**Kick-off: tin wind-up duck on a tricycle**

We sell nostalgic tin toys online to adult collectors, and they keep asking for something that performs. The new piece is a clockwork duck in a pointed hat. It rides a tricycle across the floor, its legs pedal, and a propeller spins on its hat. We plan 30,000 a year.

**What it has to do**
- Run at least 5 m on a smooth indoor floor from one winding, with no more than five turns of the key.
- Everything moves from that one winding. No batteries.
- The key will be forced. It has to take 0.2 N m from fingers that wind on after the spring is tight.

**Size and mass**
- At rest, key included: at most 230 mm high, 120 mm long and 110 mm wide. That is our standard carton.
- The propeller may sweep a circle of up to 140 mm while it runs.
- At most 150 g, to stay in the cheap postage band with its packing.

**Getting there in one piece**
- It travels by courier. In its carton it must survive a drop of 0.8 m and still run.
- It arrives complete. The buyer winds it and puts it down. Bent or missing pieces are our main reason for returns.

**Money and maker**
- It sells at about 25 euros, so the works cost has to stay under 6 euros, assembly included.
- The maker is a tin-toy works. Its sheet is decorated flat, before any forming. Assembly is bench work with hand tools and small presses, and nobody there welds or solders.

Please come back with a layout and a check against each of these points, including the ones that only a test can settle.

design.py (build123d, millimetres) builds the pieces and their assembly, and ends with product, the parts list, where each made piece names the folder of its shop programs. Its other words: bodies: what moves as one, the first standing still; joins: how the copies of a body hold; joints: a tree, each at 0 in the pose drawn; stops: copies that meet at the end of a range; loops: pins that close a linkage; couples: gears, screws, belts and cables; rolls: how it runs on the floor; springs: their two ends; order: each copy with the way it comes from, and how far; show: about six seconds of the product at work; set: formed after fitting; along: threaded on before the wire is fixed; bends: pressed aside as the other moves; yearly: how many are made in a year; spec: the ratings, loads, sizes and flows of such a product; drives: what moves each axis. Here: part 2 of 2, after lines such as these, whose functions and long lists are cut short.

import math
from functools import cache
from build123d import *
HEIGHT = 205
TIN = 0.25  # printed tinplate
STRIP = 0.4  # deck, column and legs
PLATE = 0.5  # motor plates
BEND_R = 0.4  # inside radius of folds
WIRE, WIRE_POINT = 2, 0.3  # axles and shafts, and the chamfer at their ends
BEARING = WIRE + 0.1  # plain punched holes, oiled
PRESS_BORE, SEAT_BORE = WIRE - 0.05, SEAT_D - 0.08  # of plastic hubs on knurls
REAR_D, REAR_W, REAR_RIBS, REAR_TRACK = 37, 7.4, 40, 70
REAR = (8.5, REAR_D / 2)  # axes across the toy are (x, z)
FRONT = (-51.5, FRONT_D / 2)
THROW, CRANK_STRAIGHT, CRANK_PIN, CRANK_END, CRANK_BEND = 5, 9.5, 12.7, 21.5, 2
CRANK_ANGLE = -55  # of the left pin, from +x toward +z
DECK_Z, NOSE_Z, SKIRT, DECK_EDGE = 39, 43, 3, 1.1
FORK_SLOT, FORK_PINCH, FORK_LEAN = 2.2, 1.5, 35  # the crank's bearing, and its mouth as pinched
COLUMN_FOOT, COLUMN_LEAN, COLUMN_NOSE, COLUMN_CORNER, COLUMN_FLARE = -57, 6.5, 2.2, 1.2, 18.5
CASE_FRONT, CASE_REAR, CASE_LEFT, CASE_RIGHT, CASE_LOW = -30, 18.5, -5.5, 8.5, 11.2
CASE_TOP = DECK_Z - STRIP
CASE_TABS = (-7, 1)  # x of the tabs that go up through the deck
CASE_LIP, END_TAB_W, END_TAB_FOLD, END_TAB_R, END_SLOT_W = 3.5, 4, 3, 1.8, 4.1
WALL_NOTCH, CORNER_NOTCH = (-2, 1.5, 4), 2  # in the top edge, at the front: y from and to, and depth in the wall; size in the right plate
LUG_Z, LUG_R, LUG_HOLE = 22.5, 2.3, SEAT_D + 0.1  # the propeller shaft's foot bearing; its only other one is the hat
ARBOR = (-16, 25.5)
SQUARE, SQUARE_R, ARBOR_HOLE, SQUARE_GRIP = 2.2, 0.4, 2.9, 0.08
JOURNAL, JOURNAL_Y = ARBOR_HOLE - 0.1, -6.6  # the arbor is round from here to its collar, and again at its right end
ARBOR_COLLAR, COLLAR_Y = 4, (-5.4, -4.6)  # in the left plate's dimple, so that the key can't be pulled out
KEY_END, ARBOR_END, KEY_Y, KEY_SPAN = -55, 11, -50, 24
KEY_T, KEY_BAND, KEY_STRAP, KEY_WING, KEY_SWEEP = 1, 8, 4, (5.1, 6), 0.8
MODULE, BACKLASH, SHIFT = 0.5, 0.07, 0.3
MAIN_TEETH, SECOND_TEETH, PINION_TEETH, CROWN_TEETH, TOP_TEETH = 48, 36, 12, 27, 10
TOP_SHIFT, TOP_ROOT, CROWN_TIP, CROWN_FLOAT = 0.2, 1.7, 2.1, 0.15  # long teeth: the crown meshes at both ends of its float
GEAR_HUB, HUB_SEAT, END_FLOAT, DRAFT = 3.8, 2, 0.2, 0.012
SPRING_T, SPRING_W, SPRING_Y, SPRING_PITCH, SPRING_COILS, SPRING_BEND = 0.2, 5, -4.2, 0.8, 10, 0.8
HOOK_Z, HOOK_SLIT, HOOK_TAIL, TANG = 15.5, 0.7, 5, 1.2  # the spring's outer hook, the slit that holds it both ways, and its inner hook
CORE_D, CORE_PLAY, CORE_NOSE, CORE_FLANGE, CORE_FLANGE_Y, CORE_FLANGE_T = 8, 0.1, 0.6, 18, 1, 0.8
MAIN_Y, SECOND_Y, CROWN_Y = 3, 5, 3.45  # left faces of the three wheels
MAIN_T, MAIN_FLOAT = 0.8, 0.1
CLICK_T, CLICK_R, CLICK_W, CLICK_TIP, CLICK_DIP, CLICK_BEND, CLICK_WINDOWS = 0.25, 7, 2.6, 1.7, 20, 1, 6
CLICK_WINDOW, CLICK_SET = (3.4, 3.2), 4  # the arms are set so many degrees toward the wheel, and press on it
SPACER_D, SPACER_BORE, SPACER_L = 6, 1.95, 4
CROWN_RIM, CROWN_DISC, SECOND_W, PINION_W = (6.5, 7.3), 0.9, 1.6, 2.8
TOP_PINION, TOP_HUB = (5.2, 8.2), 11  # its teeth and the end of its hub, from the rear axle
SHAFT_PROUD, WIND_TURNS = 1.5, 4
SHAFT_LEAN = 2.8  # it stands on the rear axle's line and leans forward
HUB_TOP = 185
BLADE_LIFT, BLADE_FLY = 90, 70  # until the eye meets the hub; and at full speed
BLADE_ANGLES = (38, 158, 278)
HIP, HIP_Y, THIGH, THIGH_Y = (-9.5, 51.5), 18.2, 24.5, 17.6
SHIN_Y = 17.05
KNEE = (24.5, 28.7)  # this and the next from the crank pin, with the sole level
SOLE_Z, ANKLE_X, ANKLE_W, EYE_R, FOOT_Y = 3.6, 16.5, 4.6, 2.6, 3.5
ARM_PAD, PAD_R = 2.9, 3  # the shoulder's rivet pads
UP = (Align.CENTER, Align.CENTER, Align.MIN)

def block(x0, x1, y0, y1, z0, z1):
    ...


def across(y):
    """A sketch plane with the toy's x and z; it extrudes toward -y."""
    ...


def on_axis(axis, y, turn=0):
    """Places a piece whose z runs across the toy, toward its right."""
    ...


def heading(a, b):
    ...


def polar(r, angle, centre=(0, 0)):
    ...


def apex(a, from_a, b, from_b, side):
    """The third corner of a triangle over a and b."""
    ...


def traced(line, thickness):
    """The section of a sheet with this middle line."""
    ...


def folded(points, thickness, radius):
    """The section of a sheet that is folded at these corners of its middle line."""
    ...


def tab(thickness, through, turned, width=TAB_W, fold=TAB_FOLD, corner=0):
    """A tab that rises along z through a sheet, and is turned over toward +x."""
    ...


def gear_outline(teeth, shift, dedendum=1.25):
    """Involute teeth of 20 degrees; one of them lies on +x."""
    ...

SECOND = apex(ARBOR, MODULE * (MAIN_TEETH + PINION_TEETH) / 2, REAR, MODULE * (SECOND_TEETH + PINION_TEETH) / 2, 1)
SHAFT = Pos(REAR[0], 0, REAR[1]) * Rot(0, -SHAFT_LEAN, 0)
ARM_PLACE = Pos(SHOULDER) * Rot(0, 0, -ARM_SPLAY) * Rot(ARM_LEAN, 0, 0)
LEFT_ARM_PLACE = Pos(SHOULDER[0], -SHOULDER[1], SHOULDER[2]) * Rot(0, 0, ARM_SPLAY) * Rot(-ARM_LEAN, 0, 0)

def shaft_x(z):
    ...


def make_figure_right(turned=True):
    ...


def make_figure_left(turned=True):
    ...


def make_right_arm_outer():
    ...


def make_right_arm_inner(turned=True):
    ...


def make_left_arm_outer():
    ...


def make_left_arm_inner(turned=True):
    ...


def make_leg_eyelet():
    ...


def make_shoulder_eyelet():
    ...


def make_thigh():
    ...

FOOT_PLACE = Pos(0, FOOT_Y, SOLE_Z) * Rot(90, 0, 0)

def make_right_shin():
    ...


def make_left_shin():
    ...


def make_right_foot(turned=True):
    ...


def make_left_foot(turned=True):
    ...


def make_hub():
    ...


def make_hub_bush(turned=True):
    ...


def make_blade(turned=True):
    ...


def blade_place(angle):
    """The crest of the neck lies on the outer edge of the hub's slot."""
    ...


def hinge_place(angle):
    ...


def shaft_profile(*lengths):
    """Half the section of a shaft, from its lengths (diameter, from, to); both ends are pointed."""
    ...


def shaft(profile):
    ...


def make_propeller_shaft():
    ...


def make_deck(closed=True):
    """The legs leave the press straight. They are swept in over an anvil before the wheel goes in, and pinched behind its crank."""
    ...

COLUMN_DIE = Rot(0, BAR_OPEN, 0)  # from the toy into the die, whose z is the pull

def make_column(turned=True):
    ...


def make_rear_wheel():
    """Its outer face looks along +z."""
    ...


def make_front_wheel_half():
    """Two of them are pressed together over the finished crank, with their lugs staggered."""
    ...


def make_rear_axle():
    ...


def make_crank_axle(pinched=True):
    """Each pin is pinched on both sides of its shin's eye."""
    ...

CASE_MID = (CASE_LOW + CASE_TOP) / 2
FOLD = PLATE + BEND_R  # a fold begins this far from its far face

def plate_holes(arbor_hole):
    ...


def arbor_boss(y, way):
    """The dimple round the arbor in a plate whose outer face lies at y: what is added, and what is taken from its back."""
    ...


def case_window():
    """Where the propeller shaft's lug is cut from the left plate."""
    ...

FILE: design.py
def make_motor_case(turned=True):
    left, right = CASE_LEFT + PLATE / 2, CASE_RIGHT - PLATE
    front, rear = CASE_FRONT + PLATE / 2, CASE_REAR - PLATE / 2
    level = LUG_Z + PLATE / 2
    with BuildPart() as case:
        extrude(Plane.XY.offset(CASE_LOW) * folded([(front, right), (front, left), (rear, left), (rear, right)], PLATE, BEND_R), CASE_TOP - CASE_LOW, dir=(0, 0, 1))
        boss, hollow = arbor_boss(CASE_LEFT, -1)
        add(boss)
        add(hollow, mode=Mode.SUBTRACT)
        extrude(across(left) * plate_holes(ARBOR_HOLE), 2, both=True, mode=Mode.SUBTRACT)
        extrude(across(left) * case_window(), 2, both=True, mode=Mode.SUBTRACT)
        extrude(Plane.YZ.offset(shaft_x(level)) * folded([(left, level - 1), (left, level), (0, level)], PLATE, BEND_R), LUG_R, both=True)
        with Locations((shaft_x(level), 0, level)):
            Cylinder(LUG_R, PLATE)
            Cylinder(LUG_HOLE / 2, PLATE, mode=Mode.SUBTRACT)
        add(block(CASE_FRONT - 1, CASE_FRONT + 1, *WALL_NOTCH[:2], CASE_TOP - WALL_NOTCH[2], CASE_TOP), mode=Mode.SUBTRACT)
        # The spring's hook slides into this slit from the right, and the motor plate shuts it in
        add(block(CASE_FRONT - 1, CASE_FRONT + 1, SPRING_Y - END_FLOAT, CASE_RIGHT, HOOK_Z - HOOK_SLIT, HOOK_Z), mode=Mode.SUBTRACT)
        add([Pos(x, left, CASE_TOP) * Rot(0, 0, 90) * tab(PLATE, STRIP, turned) for x in CASE_TABS])
        add([Pos(x, right, CASE_MID) * Rot(-90, 0, turn) * tab(PLATE, PLATE, turned, END_TAB_W, END_TAB_FOLD, END_TAB_R) for x, turn in ((front, 0), (rear, 180))])
    return case.part


def make_motor_plate(turned=True):
    right = CASE_RIGHT - PLATE / 2
    front, rear = CASE_FRONT - BEND_R - PLATE / 2, CASE_REAR + BEND_R + PLATE / 2
    with BuildPart() as plate:
        lip = CASE_RIGHT - CASE_LIP
        extrude(Plane.XY.offset(CASE_LOW) * folded([(front, lip), (front, right), (rear, right), (rear, lip)], PLATE, BEND_R), CASE_TOP - CASE_LOW, dir=(0, 0, 1))
        boss, hollow = arbor_boss(CASE_RIGHT, 1)
        add(boss)
        add(hollow, mode=Mode.SUBTRACT)
        extrude(across(right) * plate_holes(BEARING), 2, both=True, mode=Mode.SUBTRACT)
        with Locations((CASE_FRONT - PLATE + 0.05, CASE_RIGHT, CASE_MID), (CASE_REAR + PLATE - 0.05, CASE_RIGHT, CASE_MID)):  # slots for the case's tabs
            Box(4 * PLATE, 2 * FOLD, END_SLOT_W, mode=Mode.SUBTRACT)
        add(block(CASE_FRONT - 2, CASE_FRONT + CORNER_NOTCH, 0, CASE_RIGHT, CASE_TOP - CORNER_NOTCH, CASE_TOP), mode=Mode.SUBTRACT)
        add([Pos(x, right, CASE_TOP) * Rot(0, 0, -90) * tab(PLATE, STRIP, turned) for x in CASE_TABS])
    return plate.part


def square(play=0, turn=45):
    with BuildSketch() as section:
        RectangleRounded(SQUARE + play, SQUARE + play, SQUARE_R + play / 2, rotation=turn)
    return section.sketch


SQUARE_END = MAIN_Y + MAIN_T + MAIN_FLOAT  # the spacer stops on this shoulder


def make_arbor():
    with BuildPart() as arbor:
        extrude(Plane.XY.offset(KEY_END) * square(turn=0), SQUARE_END - KEY_END)
        for diameter, low, high in ((JOURNAL, JOURNAL_Y, COLLAR_Y[0]), (ARBOR_COLLAR, *COLLAR_Y), (WIRE, SQUARE_END, ARBOR_END)):
            with Locations((0, 0, low)):
                Cylinder(diameter / 2, high - low, align=UP)
        chamfer(arbor.edges().sort_by(Axis.Z)[-1], WIRE_POINT)
    return arbor.part


def key_outline():
    """Two wings on a band; the stem runs along y, and the wings sweep outward."""
    with BuildSketch() as outline:
        Rectangle(KEY_SPAN / 2 - 3, KEY_BAND)
        for side in (1, -1):
            with Locations((side * (KEY_SPAN / 2 - KEY_WING[0]), -KEY_SWEEP)):
                Ellipse(*KEY_WING)
    return outline.sketch


def key_straps(wall):
    """Everything under the key's upper face, less wall: the middle strap is pushed up over the square stem, the outer two down."""
    ridge = (SQUARE - SQUARE_GRIP) / 2 * math.sqrt(2)
    with BuildPart() as under:
        for y, width, way in ((0, KEY_STRAP, 1), (0, 40, -1)):
            face = KEY_T / 2 - wall
            peak = way * (ridge + KEY_T / 2 * math.sqrt(2)) + face * math.sqrt(2)
            foot = abs(peak - face)
            with BuildSketch(Plane.XZ) as section:
                Polygon((-20, -10), (20, -10), (20, face), (foot, face), (0, peak), (-foot, face), (-20, face), align=None)
                fillet([v for v in section.vertices() if abs(v.X) < 0.01], SQUARE_R + KEY_T / 2 + way * face)
            extrude(amount=width / 2, both=True)
    return under.part


def make_key():
    with BuildPart() as key:
        add(key_straps(0))
        add(key_straps(KEY_T), mode=Mode.SUBTRACT)
        extrude(key_outline(), 5, both=True, mode=Mode.INTERSECT)
    return key.part


def spring_moves():
    """The strip's middle line from its inner hook to its outer one: (length, 0) is a straight, (radius, angle) a bend."""
    first, hook = CORE_D / 2 + CORE_PLAY + SPRING_T / 2, SPRING_BEND + SPRING_T / 2
    coils = [first + k * SPRING_PITCH / 2 for k in range(2 * SPRING_COILS - 1)]
    rear = -first + sum(2 * r * (-1) ** k for k, r in enumerate(coils))
    front = CASE_FRONT + PLATE / 2 + hook - ARBOR[0]
    fall = ARBOR[1] - HOOK_Z - math.sqrt(SPRING_BEND**2 - (PLATE / 2) ** 2)
    return [(TANG, 0), (hook, -90), *((r, -180) for r in coils), ((rear - front) / 2, -180), (fall, 0), (hook, 180), (HOOK_TAIL, 0)]


def spring_start():
    return -(CORE_D / 2 + CORE_PLAY - SPRING_BEND - TANG), -(SPRING_BEND + SPRING_T / 2)


def make_mainspring():  # drawn run down; tight on its core it is strained 0.63 %
    at, way = Vector(spring_start()), Vector(-1, 0)
    with BuildLine() as middle:
        for size, angle in spring_moves():
            edge = JernArc(at, way, size, angle) if angle else Line(at, at + way * size)
            at, way = edge @ 1, edge % 1
    with BuildPart() as spring:
        extrude(traced(middle.line, SPRING_T), SPRING_W, dir=(0, 0, 1))
    return spring.part


def make_spring_core():
    """It sits on the arbor's square, takes the spring's inner hook and keeps the coil off the click."""
    low, (tip, hook) = COLLAR_Y[1], spring_start()
    slot = (tip + 0.1, hook + SPRING_T / 2 - 0.5)
    with BuildPart() as core:
        with Locations((0, 0, low)):
            Cylinder(CORE_D / 2, CORE_FLANGE_Y - low, align=UP)
        chamfer(core.edges().sort_by(Axis.Z)[0], CORE_NOSE)  # the nose and the slot's flared mouth lead the spring on
        with BuildSketch(Plane.YZ.offset(slot[0])):
            flare = [(0.5, CORE_FLANGE_Y), (0.5, low + CORE_NOSE), (0.5 + CORE_NOSE / 2, low)]
            Polygon(*((slot[1] - y, z) for y, z in flare), *((slot[1] + y, z) for y, z in flare[::-1]), align=None)
        extrude(amount=-3, mode=Mode.SUBTRACT)
        with BuildSketch(Plane.XY.offset(low)):
            Polygon((tip - TANG + 0.1, hook + SPRING_T / 2), (-CORE_D / 2 - 0.1, hook + SPRING_BEND + 0.3), (-CORE_D / 2 - 0.1, hook), (tip - TANG + 0.1, hook), align=None)
            with PolarLocations(CORE_D / 3.2, 3, -45, 270):  # cored out, for even walls
                Circle(0.7)
        extrude(amount=CORE_FLANGE_Y - low, mode=Mode.SUBTRACT)
        with Locations((0, 0, CORE_FLANGE_Y)):
            Cylinder(CORE_FLANGE / 2, CORE_FLANGE_T, align=UP)
            Cylinder(SPACER_D / 2, MAIN_Y - CLICK_T - CORE_FLANGE_Y, align=UP)
        extrude(square(-SQUARE_GRIP), 10, both=True, mode=Mode.SUBTRACT)
    return core.part


# Where a tip's fold begins. The tip ends inside the wheel's thickness, and butts on the far edge of its window.
CLICK_ROOT = (CLICK_BEND + CLICK_T) * math.sin(math.radians(CLICK_DIP)) + CLICK_TIP * math.cos(math.radians(CLICK_DIP)) + 0.02 - CLICK_WINDOW[1] / 2
CLICK_SPOKE = CLICK_W + 0.6


def click_outline():
    """A hub on the arbor's square, and two springy arms."""
    with BuildSketch() as outline:
        with BuildSketch(mode=Mode.PRIVATE) as arm:
            Circle(CLICK_R + CLICK_W / 2)
            Circle(CLICK_R - CLICK_W / 2, mode=Mode.SUBTRACT)
            Rectangle(CLICK_SPOKE, 2 * CLICK_R)
            with Locations((-CLICK_SPOKE / 2, CLICK_W / 2)):
                Rectangle(2 * CLICK_R, 2 * CLICK_R, align=Align.MIN, mode=Mode.INTERSECT)
            fillet([v for v in arm.vertices() if abs(v.X - CLICK_SPOKE / 2) < 0.01 and v.Y > CLICK_W], 1)
            with Locations((CLICK_R - 0.1, CLICK_ROOT)):
                Rectangle(CLICK_W, CLICK_W / 2 - CLICK_ROOT + 0.2, align=(Align.CENTER, Align.MIN))
        Circle(SPACER_D / 2 + 0.2)
        with PolarLocations(0, 2):
            add(arm.sketch)
        add(square(0.04), mode=Mode.SUBTRACT)
    return outline.sketch


def make_click():
    """Its tips drop 0.6 into the main wheel's windows, and ride out of them when the key is wound."""
    with BuildLine() as middle:
        fold = JernArc((CLICK_ROOT, CLICK_T / 2), (-1, 0), CLICK_BEND + CLICK_T / 2, -CLICK_DIP)
        Line(fold @ 1, fold @ 1 + fold % 1 * CLICK_TIP)
    with BuildPart() as click:
        extrude(click_outline(), CLICK_T, dir=(0, 0, 1))
        for turn in (0, 180):
            extrude(Rot(0, 0, turn) * (Plane.YZ.offset(CLICK_R - 0.1) * traced(middle.line, CLICK_T)), CLICK_W / 2, both=True)
    return click.part


def main_wheel_outline():
    with BuildSketch() as outline:
        add(gear_outline(MAIN_TEETH, -SHIFT))
        Circle(ARBOR_HOLE / 2, mode=Mode.SUBTRACT)
        with PolarLocations(CLICK_R, CLICK_WINDOWS):
            RectangleRounded(*CLICK_WINDOW, 0.3, mode=Mode.SUBTRACT)
    return outline.sketch


def make_main_wheel():
    with BuildPart() as wheel:
        extrude(main_wheel_outline(), MAIN_T, dir=(0, 0, 1))
    return wheel.part


def make_spacer():
    with BuildPart() as spacer:
        Cylinder(SPACER_D / 2, SPACER_L, align=UP)
        Hole(SPACER_BORE / 2)
    return spacer.part


def gear_hub(start, end):
    """A drafted hub from a gear's face outward. Beyond its seat the bore is relieved, and leads the shaft in."""
    length, bore = abs(end - start), PRESS_BORE / 2
    seat = min(length - 0.3, HUB_SEAT)
    profile = ((0, 0), (GEAR_HUB / 2 + length * DRAFT, 0), (GEAR_HUB / 2, length), (bore + 0.1 + length * DRAFT, length), (bore + 0.1, seat + 0.2), (bore - 0.1, seat), (0, seat))
    with BuildPart() as hub:
        with BuildSketch(Plane.XZ):
            Polygon(*((r, start + math.copysign(h, end - start)) for r, h in profile), align=None)
        revolve(axis=Axis.Z)
    return hub.part


INSIDE = (CASE_LEFT + PLATE, CASE_RIGHT - PLATE)


def make_second_gear():  # pinion and wheel in one
    with BuildPart() as gear:
        extrude(Plane.XY.offset(SECOND_Y) * gear_outline(SECOND_TEETH, -SHIFT), SECOND_W, dir=(0, 0, 1))
        extrude(Plane.XY.offset(SECOND_Y) * gear_outline(PINION_TEETH, SHIFT), PINION_W, dir=(0, 0, -1))
        add([gear_hub(SECOND_Y - PINION_W, INSIDE[0] + END_FLOAT), gear_hub(SECOND_Y + SECOND_W, INSIDE[1] - END_FLOAT)])
        Cylinder(PRESS_BORE / 2, 40, mode=Mode.SUBTRACT)
    return gear.part


SECOND_SHAFT = shaft_profile((WIRE, CASE_LEFT - SHAFT_PROUD, CASE_RIGHT + SHAFT_PROUD))


def make_second_shaft():
    return shaft(SECOND_SHAFT)


def make_crown_gear():
    """The rear axle's pinion, and the crown that turns the propeller."""
    pitch, slope = MODULE * (TOP_TEETH / 2 + TOP_SHIFT), math.tan(math.radians(20))
    half = MODULE * math.pi / 4 - 1.9 * BACKLASH
    with BuildPart() as gear:
        with Locations((0, 0, CROWN_Y)):
            Cylinder(CROWN_RIM[1], CROWN_DISC, align=UP)
        with BuildSketch(Plane.YZ.offset(CROWN_RIM[0]), mode=Mode.PRIVATE) as flank:
            Polygon(*((side * (half + (z - pitch) * slope), z) for side, z in ((-1, CROWN_Y), (-1, CROWN_TIP), (1, CROWN_TIP), (1, CROWN_Y))), align=None)
        tooth = extrude(flank.sketch, CROWN_RIM[1] - CROWN_RIM[0] - 0.05, dir=(1, 0, 0), mode=Mode.PRIVATE)
        with PolarLocations(0, CROWN_TEETH):
            add(tooth)
        extrude(Plane.XY.offset(CROWN_Y + CROWN_DISC) * gear_outline(PINION_TEETH, SHIFT), PINION_W, dir=(0, 0, 1))
        add([gear_hub(CROWN_Y, INSIDE[0] + CROWN_FLOAT), gear_hub(CROWN_Y + CROWN_DISC + PINION_W, INSIDE[1] - CROWN_FLOAT)])
        Cylinder(PRESS_BORE / 2, 40, mode=Mode.SUBTRACT)
    return gear.part


def make_propeller_pinion():
    """It is pressed up to the shaft's shoulder, and its lower boss stands on the lug; z counts from the rear axle."""
    low, high = TOP_PINION
    with BuildPart() as pinion:
        extrude(Plane.XY.offset(low) * gear_outline(TOP_TEETH, TOP_SHIFT, TOP_ROOT), high - low, dir=(0, 0, 1))
        for face, end in ((low, LUG_Z + PLATE - REAR[1] + 0.1), (high, TOP_HUB)):
            with BuildSketch(Plane.XY.offset(face)):
                Circle(MODULE * (TOP_TEETH / 2 + TOP_SHIFT - TOP_ROOT) - 0.1)
            extrude(amount=end - face, taper=1)
        Cylinder(SEAT_BORE / 2, 40, mode=Mode.SUBTRACT)
        chamfer(pinion.edges().group_by(Axis.Z)[-1].sort_by(SortBy.RADIUS)[0], WIRE_POINT)
    return pinion.part


def meshed(driver, driver_teeth, driver_turn, follower, follower_teeth):
    """The turn at which a gear's gap meets its driver's tooth."""
    line = -heading(driver, follower)
    return line + 180 - (180 - (line - driver_turn) * driver_teeth) / follower_teeth


def leg_places(side):
    """Thigh, knee, shin and crank pin of one side."""
    pin = polar(THROW, CRANK_ANGLE + (180 if side > 0 else 0), FRONT)
    knee = apex(HIP, THIGH, pin, math.hypot(*KNEE), -1)
    return on_axis(HIP, side * THIGH_Y, -heading(HIP, knee)), knee, Pos(pin[0], side * SHIN_Y, pin[1]) * Rot(0, heading((0, 0), KNEE) - heading(pin, knee), 0), pin


LEFT_THIGH, LEFT_KNEE, LEFT_SHIN, LEFT_PIN = leg_places(-1)
RIGHT_THIGH, RIGHT_KNEE, RIGHT_SHIN, RIGHT_PIN = leg_places(1)
SECOND_TURN = meshed(ARBOR, MAIN_TEETH, 0, SECOND, PINION_TEETH)
AXLE_TURN = meshed(SECOND, SECOND_TEETH, SECOND_TURN, REAR, PINION_TEETH)
TOP_TURN = 90 - ((AXLE_TURN + 90 + SHAFT_LEAN) * CROWN_TEETH + 180) / TOP_TEETH
FLIP = Rot(180, 0, 0)

if __name__ == "__main__":
    rear_wheel, wheel_half, thigh, blade = make_rear_wheel(), make_front_wheel_half(), make_thigh(), make_blade()
    leg_eyelet, shoulder_eyelet = make_leg_eyelet(), make_shoulder_eyelet()
    assembly = Compound(children=[
        Location() * make_deck(),  # Deck-1
        COLUMN_DIE.inverse() * make_column(),  # Column-1
        Location() * make_figure_left(),  # Figure left-1
        Location() * make_figure_right(),  # Figure right-1
        LEFT_ARM_PLACE * make_left_arm_outer(),  # Left arm outer-1
        LEFT_ARM_PLACE * make_left_arm_inner(),  # Left arm inner-1
        ARM_PLACE * make_right_arm_outer(),  # Right arm outer-1
        ARM_PLACE * make_right_arm_inner(),  # Right arm inner-1
        LEFT_ARM_PLACE * Pos(0, ARM_PAD - TIN, 0) * Rot(90, 0, 0) * shoulder_eyelet,  # Shoulder eyelet-1
        ARM_PLACE * Pos(0, TIN - ARM_PAD, 0) * Rot(-90, 0, 0) * shoulder_eyelet,  # Shoulder eyelet-2
        Location() * make_motor_case(),  # Motor case-1
        Location() * make_motor_plate(),  # Motor plate-1
        on_axis(ARBOR, 0, 45) * make_arbor(),  # Arbor-1
        on_axis(ARBOR, KEY_Y) * Rot(90, 0, 0) * make_key(),  # Key-1
        on_axis(ARBOR, SPRING_Y) * make_mainspring(),  # Mainspring-1
        on_axis(ARBOR, 0) * make_spring_core(),  # Spring core-1
        on_axis(ARBOR, MAIN_Y - CLICK_T) * make_click(),  # Click-1
        on_axis(ARBOR, MAIN_Y) * make_main_wheel(),  # Main wheel-1
        on_axis(ARBOR, SQUARE_END) * make_spacer(),  # Spacer-1
        on_axis(SECOND, 0) * make_second_shaft(),  # Second shaft-1
        on_axis(SECOND, 0, SECOND_TURN) * make_second_gear(),  # Second gear-1
        on_axis(REAR, 0) * make_rear_axle(),  # Rear axle-1
        on_axis(REAR, 0, AXLE_TURN) * make_crown_gear(),  # Crown gear-1
        on_axis(REAR, -REAR_TRACK / 2) * FLIP * rear_wheel,  # Rear wheel-1
        on_axis(REAR, REAR_TRACK / 2) * rear_wheel,  # Rear wheel-2
        on_axis(FRONT, 0, -CRANK_ANGLE) * Rot(0, 180, 0) * wheel_half,  # Front wheel half-1
        on_axis(FRONT, 0, -CRANK_ANGLE) * wheel_half,  # Front wheel half-2
        on_axis(FRONT, 0, -CRANK_ANGLE) * make_crank_axle(),  # Crank axle-1
        LEFT_THIGH * thigh,  # Thigh-1
        RIGHT_THIGH * thigh,  # Thigh-2
        LEFT_SHIN * make_left_shin(),  # Left shin-1
        RIGHT_SHIN * make_right_shin(),  # Right shin-1
        LEFT_SHIN * Pos(0, -2 * FOOT_Y, 0) * FOOT_PLACE * make_left_foot(),  # Left foot-1
        RIGHT_SHIN * FOOT_PLACE * make_right_foot(),  # Right foot-1
        on_axis(HIP, -HIP_Y) * FLIP * leg_eyelet,  # Leg eyelet-1
        on_axis(HIP, HIP_Y) * leg_eyelet,  # Leg eyelet-2
        on_axis(LEFT_KNEE, -THIGH_Y - STRIP / 2) * FLIP * leg_eyelet,  # Leg eyelet-3
        on_axis(RIGHT_KNEE, THIGH_Y + STRIP / 2) * leg_eyelet,  # Leg eyelet-4
        SHAFT * make_propeller_shaft(),  # Propeller shaft-1
        SHAFT * Rot(0, 0, TOP_TURN) * make_propeller_pinion(),  # Propeller pinion-1
        SHAFT * Pos(0, 0, HUB_TOP) * Rot(0, 0, BLADE_ANGLES[0]) * make_hub(),  # Hub-1
        SHAFT * Pos(0, 0, HUB_TOP) * make_hub_bush(),  # Hub bush-1
        *[blade_place(angle) * blade for angle in BLADE_ANGLES],  # Blade
    ])


def made(name, material, finish, **more):
    return {name: {"folder": name.lower().replace(" ", "_"), "material": material, "finish": finish, **more}}


def at(axis, y=0):
    return [axis[0], y, axis[1]]


def hinge(name, on, moves, point, axis, **more):
    return {"name": name, "type": "hinge", "on": on, "moves": moves, "at": list(point), "axis": list(axis), **more}


def put(copy, way=None, travel=30, **more):
    return {"put": [copy], **({"from": list(way), "travel": travel} if way else {}), **more}


SHEET, WIRE_STEEL, ACETAL = "steel DC01", "cold-heading steel C10C", "acetal (POM)"
RED, ORANGE, YELLOW, PLATED = "#c0261c paint", "#ee7a22 paint", "#e6d032 paint", "zinc steel"
LEFT, RIGHT, ABOVE = (0, -1, 0), (0, 1, 0), (0, 0, 1)
SHAFT_WAY = Plane(SHAFT).z_dir
ARM_OUT = {"Left": -Plane(LEFT_ARM_PLACE).y_dir, "Right": Plane(ARM_PLACE).y_dir}
SIDES = (("Left", "left", LEFT, 1, LEFT_KNEE, LEFT_PIN), ("Right", "right", RIGHT, 2, RIGHT_KNEE, RIGHT_PIN))
SPRING_LENGTH = sum(size * math.radians(abs(angle)) if angle else size for size, angle in spring_moves())
WOUND_TORQUE = 206000 * SPRING_W * SPRING_T**3 * 2 * math.pi * WIND_TURNS / (12 * SPRING_LENGTH)  # N mm
WHEEL_HALVES = ["Front wheel half-1", "Front wheel half-2"]
BLADES = [f"blade {k + 1}" for k in range(len(BLADE_ANGLES))]

product = {
    "name": "Tin wind-up duck on a tricycle",
    "yearly": 30000,
    "pieces": {
        **made("Deck", SHEET, PLATED, set=True),
        **made("Column", SHEET, PLATED, set=True),
        **made("Figure left", SHEET, RED, set=True),
        **made("Figure right", SHEET, RED, set=True),
        **made("Left arm outer", SHEET, ORANGE),
        **made("Left arm inner", SHEET, ORANGE, set=True),
        **made("Right arm outer", SHEET, ORANGE),
        **made("Right arm inner", SHEET, ORANGE, set=True),
        **made("Motor case", SHEET, PLATED, set=True),
        **made("Motor plate", SHEET, PLATED, set=True),
        **made("Arbor", WIRE_STEEL, "brass"),
        **made("Key", SHEET, "brass"),
        **made("Mainspring", "spring steel", "blackened steel", flexible=True),
        **made("Spring core", ACETAL, "white plastic"),
        **made("Click", "spring steel", "blackened steel", flexible=True),
        **made("Main wheel", SHEET, PLATED),
        **made("Second shaft", WIRE_STEEL, PLATED),
        **made("Second gear", ACETAL, "white plastic"),
        **made("Rear axle", WIRE_STEEL, "blackened steel"),
        **made("Crown gear", "PA6", "white plastic"),
        **made("Rear wheel", "PP", "black plastic"),
        **made("Front wheel half", "PP", "black plastic"),
        **made("Crank axle", WIRE_STEEL, "blackened steel", set=True),
        **made("Thigh", SHEET, PLATED),
        **made("Left shin", SHEET, PLATED),
        **made("Right shin", SHEET, PLATED),
        **made("Left foot", SHEET, ORANGE, set=True),
        **made("Right foot", SHEET, ORANGE, set=True),
        **made("Propeller shaft", WIRE_STEEL, "blackened steel"),
        **made("Propeller pinion", ACETAL, "white plastic"),
        **made("Hub", SHEET, ORANGE),
        **made("Hub bush", "brass C260", "brass", set=True),
        **made("Blade", "steel TH415", YELLOW, set=True),  # hard tinplate: the necks see 190 MPa when the propeller races
        "Spacer": {"bought": "push-on axle sleeve for 2 mm shafts, bore 1.95, outside 6, 4 long, nylon", "material": "PA6", "finish": "white plastic", "grams": 0.1},
        "Leg eyelet": {"bought": "tubular rivet 2 x 0.3 x 2.5, DIN 7340 B, brass", "material": "brass", "finish": "brass", "grams": 0.05, "set": True},
        "Shoulder eyelet": {"bought": "tubular rivet 2 x 0.3 x 2, DIN 7340 B, brass", "material": "brass", "finish": "brass", "grams": 0.04, "set": True},
    },
    "bodies": {
        "frame": ["Deck-1"],
        "main wheel": ["Main wheel-1"],
        "arbor": ["Arbor-1", "Key-1", "Spring core-1", "Click-1", "Spacer-1"],
        "second shaft": ["Second shaft-1", "Second gear-1"],
        "rear axle": ["Rear axle-1", "Crown gear-1", "Rear wheel-1", "Rear wheel-2"],
        "front wheel": [*WHEEL_HALVES, "Crank axle-1"],
        **{f"{side} thigh": [f"Thigh-{k}", f"Leg eyelet-{k + 2}"] for _, side, _, k, _, _ in SIDES},
        **{f"{side} shin": [f"{name} shin-1", f"{name} foot-1"] for name, side, *_ in SIDES},
        "propeller": ["Propeller shaft-1", "Propeller pinion-1", "Hub-1", "Hub bush-1"],
        **{name: [f"Blade-{k + 1}"] for k, name in enumerate(BLADES)},
    },
    # The legs' eyelets are set loose, and can turn in both of their pieces
    "joins": [
        ["Motor case-1", "Motor plate-1", "stake"], ["Motor case-1", "Deck-1", "stake"], ["Motor plate-1", "Deck-1", "stake"],
        ["Column-1", "Deck-1", "stake"], ["Figure left-1", "Figure right-1", "stake"],
        *(join for name, side, _, k, _, _ in SIDES for join in (
            [f"Figure {side}-1", "Deck-1", "stake"], [f"{name} arm inner-1", f"{name} arm outer-1", "stake"],
            [f"Shoulder eyelet-{k}", f"{name} arm inner-1", "stake"], [f"Shoulder eyelet-{k}", f"Figure {side}-1", "stake"],
            [f"Leg eyelet-{k}", f"Figure {side}-1", "stake"], [f"Leg eyelet-{k + 2}", f"Thigh-{k}", "stake"],
            [f"{name} foot-1", f"{name} shin-1", "stake"], [f"Rear wheel-{k}", "Rear axle-1", "press"])),
        ["Key-1", "Arbor-1", "crimp"], ["Spring core-1", "Arbor-1", "press"], ["Spacer-1", "Arbor-1", "press"], ["Second gear-1", "Second shaft-1", "press"],
        ["Crown gear-1", "Rear axle-1", "press"], *([half, "Crank axle-1", "press"] for half in WHEEL_HALVES), [*WHEEL_HALVES, "press"],
        ["Propeller pinion-1", "Propeller shaft-1", "press"], ["Hub bush-1", "Propeller shaft-1", "press"], ["Hub bush-1", "Hub-1", "stake"],
    ],
    "joints": [
        hinge("motor", "frame", "main wheel", at(ARBOR, MAIN_Y), LEFT),  # it runs back only as far as the key was wound
        # A ratchet, which lets the key go one way only, until the spring is tight after 4.3 turns
        hinge("key", "main wheel", "arbor", at(ARBOR, MAIN_Y), RIGHT, holds_by=["Click-1", "Main wheel-1"]),
        hinge("second shaft", "frame", "second shaft", at(SECOND), LEFT),
        hinge("rear axle", "frame", "rear axle", at(REAR), LEFT),
        hinge("crank", "frame", "front wheel", at(FRONT), LEFT),
        *(joint for _, side, way, _, knee, _ in SIDES for joint in (
            hinge(f"{side} hip", "frame", f"{side} thigh", at(HIP, way[1] * THIGH_Y), LEFT),
            hinge(f"{side} knee", f"{side} thigh", f"{side} shin", at(knee, way[1] * SHIN_Y), LEFT))),
        hinge("propeller", "frame", "propeller", at(REAR), SHAFT_WAY),
        *(hinge(name, "propeller", name, hinge_place(angle).position, Plane(hinge_place(angle)).x_dir, range=[0, BLADE_LIFT], slack=True, holds_by="load")
          for name, angle in zip(BLADES, BLADE_ANGLES)),
    ],
    "stops": [{"joint": name, "at": 0, "between": [f"Blade-{k + 1}", "Hub-1"]} for k, name in enumerate(BLADES)],
    "loops": [{"between": [f"{side} shin", "front wheel"], "at": at(pin, way[1] * SHIN_Y), "axis": LEFT} for _, side, way, _, _, pin in SIDES],
    "couples": [
        {"follows": "second shaft", "drive": "motor", "ratio": -MAIN_TEETH / PINION_TEETH, "between": ["Second gear-1", "Main wheel-1"]},
        {"follows": "rear axle", "drive": "second shaft", "ratio": -SECOND_TEETH / PINION_TEETH, "between": ["Crown gear-1", "Second gear-1"]},
        {"follows": "propeller", "drive": "rear axle", "ratio": CROWN_TEETH / TOP_TEETH, "between": ["Propeller pinion-1", "Crown gear-1"]},
    ],
    # The only supply is the mainspring: there are no cables or boards. The blades are its flywheel, and a weak air brake: one winding
    # carries the toy about 6 m in 14 s. The torque falls from peak to nothing on the way; rated and speed are means.
    "drives": [{"joint": "motor", "by": ["Mainspring-1", "Main wheel-1"], "rated": round(WOUND_TORQUE / 2000, 3), "peak": round(WOUND_TORQUE / 1000, 3), "speed": 110}],
    "rolls": {"along": [-1, 0, 0], "wheels": [["rear axle", "Rear wheel-1"], ["rear axle", "Rear wheel-2"], ["crank", *WHEEL_HALVES]], "driven_by": "rear axle"},

    "bends": [["Click-1", "Main wheel-1"]],
    "springs": [{"copy": "Mainspring-1", "from": ["frame", [CASE_FRONT + PLATE / 2, SPRING_Y + SPRING_W / 2, HOOK_Z]],
                 "to": ["arbor", [ARBOR[0] + spring_start()[0], SPRING_Y + SPRING_W / 2, ARBOR[1] - spring_start()[1]]]}],
    "order": [
        put("Motor case-1"),
        {"group": "arbor", "steps": [
            put("Arbor-1"),
            put("Spring core-1", RIGHT),
            put("Mainspring-1", LEFT, 60),
            put("Click-1", RIGHT),
            put("Main wheel-1", RIGHT),
            put("Spacer-1", RIGHT)]},
        put("@arbor", RIGHT, 70),  # the spring's hook runs along the slit in the front wall
        {"group": "rear axle", "steps": [put("Rear axle-1"), put("Crown gear-1", RIGHT, 50)]},
        put("@rear axle", RIGHT, 60),
        {"group": "second shaft", "steps": [put("Second shaft-1"), put("Second gear-1", RIGHT)]},
        put("@second shaft", RIGHT),
        put("Motor plate-1", RIGHT, 40),
        put("Deck-1", ABOVE, 40),
        *({"group": f"{side} half", "steps": [
            put(f"Figure {side}-1"),
            put(f"Thigh-{k}", (-1, 0, -0.1), 40),
            put(f"Leg eyelet-{k}", way, 10),
            put(f"{name} arm inner-1", ARM_OUT[name], 15),
            put(f"Shoulder eyelet-{k}", ARM_OUT[name], 10),
            put(f"{name} arm outer-1", ARM_OUT[name], 15)]} for name, side, way, k, _, _ in SIDES),
        {"group": "hub", "steps": [put("Hub-1"), put("Hub bush-1", SHAFT_WAY, 10)]},
        {"group": "propeller", "steps": [  # on the bench: a collet holds the shaft at its seat, then an anvil under its collar
            put("Propeller shaft-1"),
            put("Propeller pinion-1", -SHAFT_WAY, 15),
            put("@hub", SHAFT_WAY, 15)]},
        {"group": "figure", "steps": [put("@right half"), put("@propeller", LEFT, 40), put("@left half", LEFT, 40)]},
        put("@figure", SHAFT_WAY, 40),
        put("Column-1", (-0.2, 0, 1), 40, turn={"at": [COLUMN_FOOT, 0, NOSE_Z], "axis": LEFT, "angle": 12}),
        {"group": "front wheel", "steps": [put("Crank axle-1"), *(put(half, way, 30) for half, way in zip(WHEEL_HALVES, (LEFT, RIGHT)))]},
        put("@front wheel", at(polar(1, -90 - FORK_LEAN)), 40),
        *(step for name, side, way, k, _, pin in SIDES for step in (
            {"group": f"{side} shin", "steps": [put(f"{name} shin-1"), put(f"{name} foot-1", path=[list(Plane((LEFT_SHIN, RIGHT_SHIN)[k - 1]).z_dir * 1), [0, way[1] * 20, 0]])]},
            put(f"@{side} shin", way, 20, turn={"at": at(pin), "axis": LEFT, "angle": 14}),
            put(f"Leg eyelet-{k + 2}", way, 10),
            put(f"Rear wheel-{k}", way, 20))),
        put("Key-1", LEFT, 20),
        *(put(f"Blade-{k + 1}", Plane(hinge_place(angle)).y_dir, 20) for k, angle in enumerate(BLADE_ANGLES)),
    ],
    "show": [
        {"move": {"key": 720}, "seconds": 1.5},
        {"move": {"motor": 20, **{name: 60 for name in BLADES}}, "seconds": 1, "steady": True},
        {"move": {"motor": 100, **{name: BLADE_FLY for name in BLADES}}, "seconds": 2.5, "steady": True},
        {"move": {"motor": 120, **{name: 0 for name in BLADES}}, "seconds": 1, "steady": True},
    ],
    "spec": {"size": [107, 96, HEIGHT], "grams": 120,
             "loads": [{"joint": "key", "newton_metres": 0.2}]},  # fingers that wind on against the tight spring
}
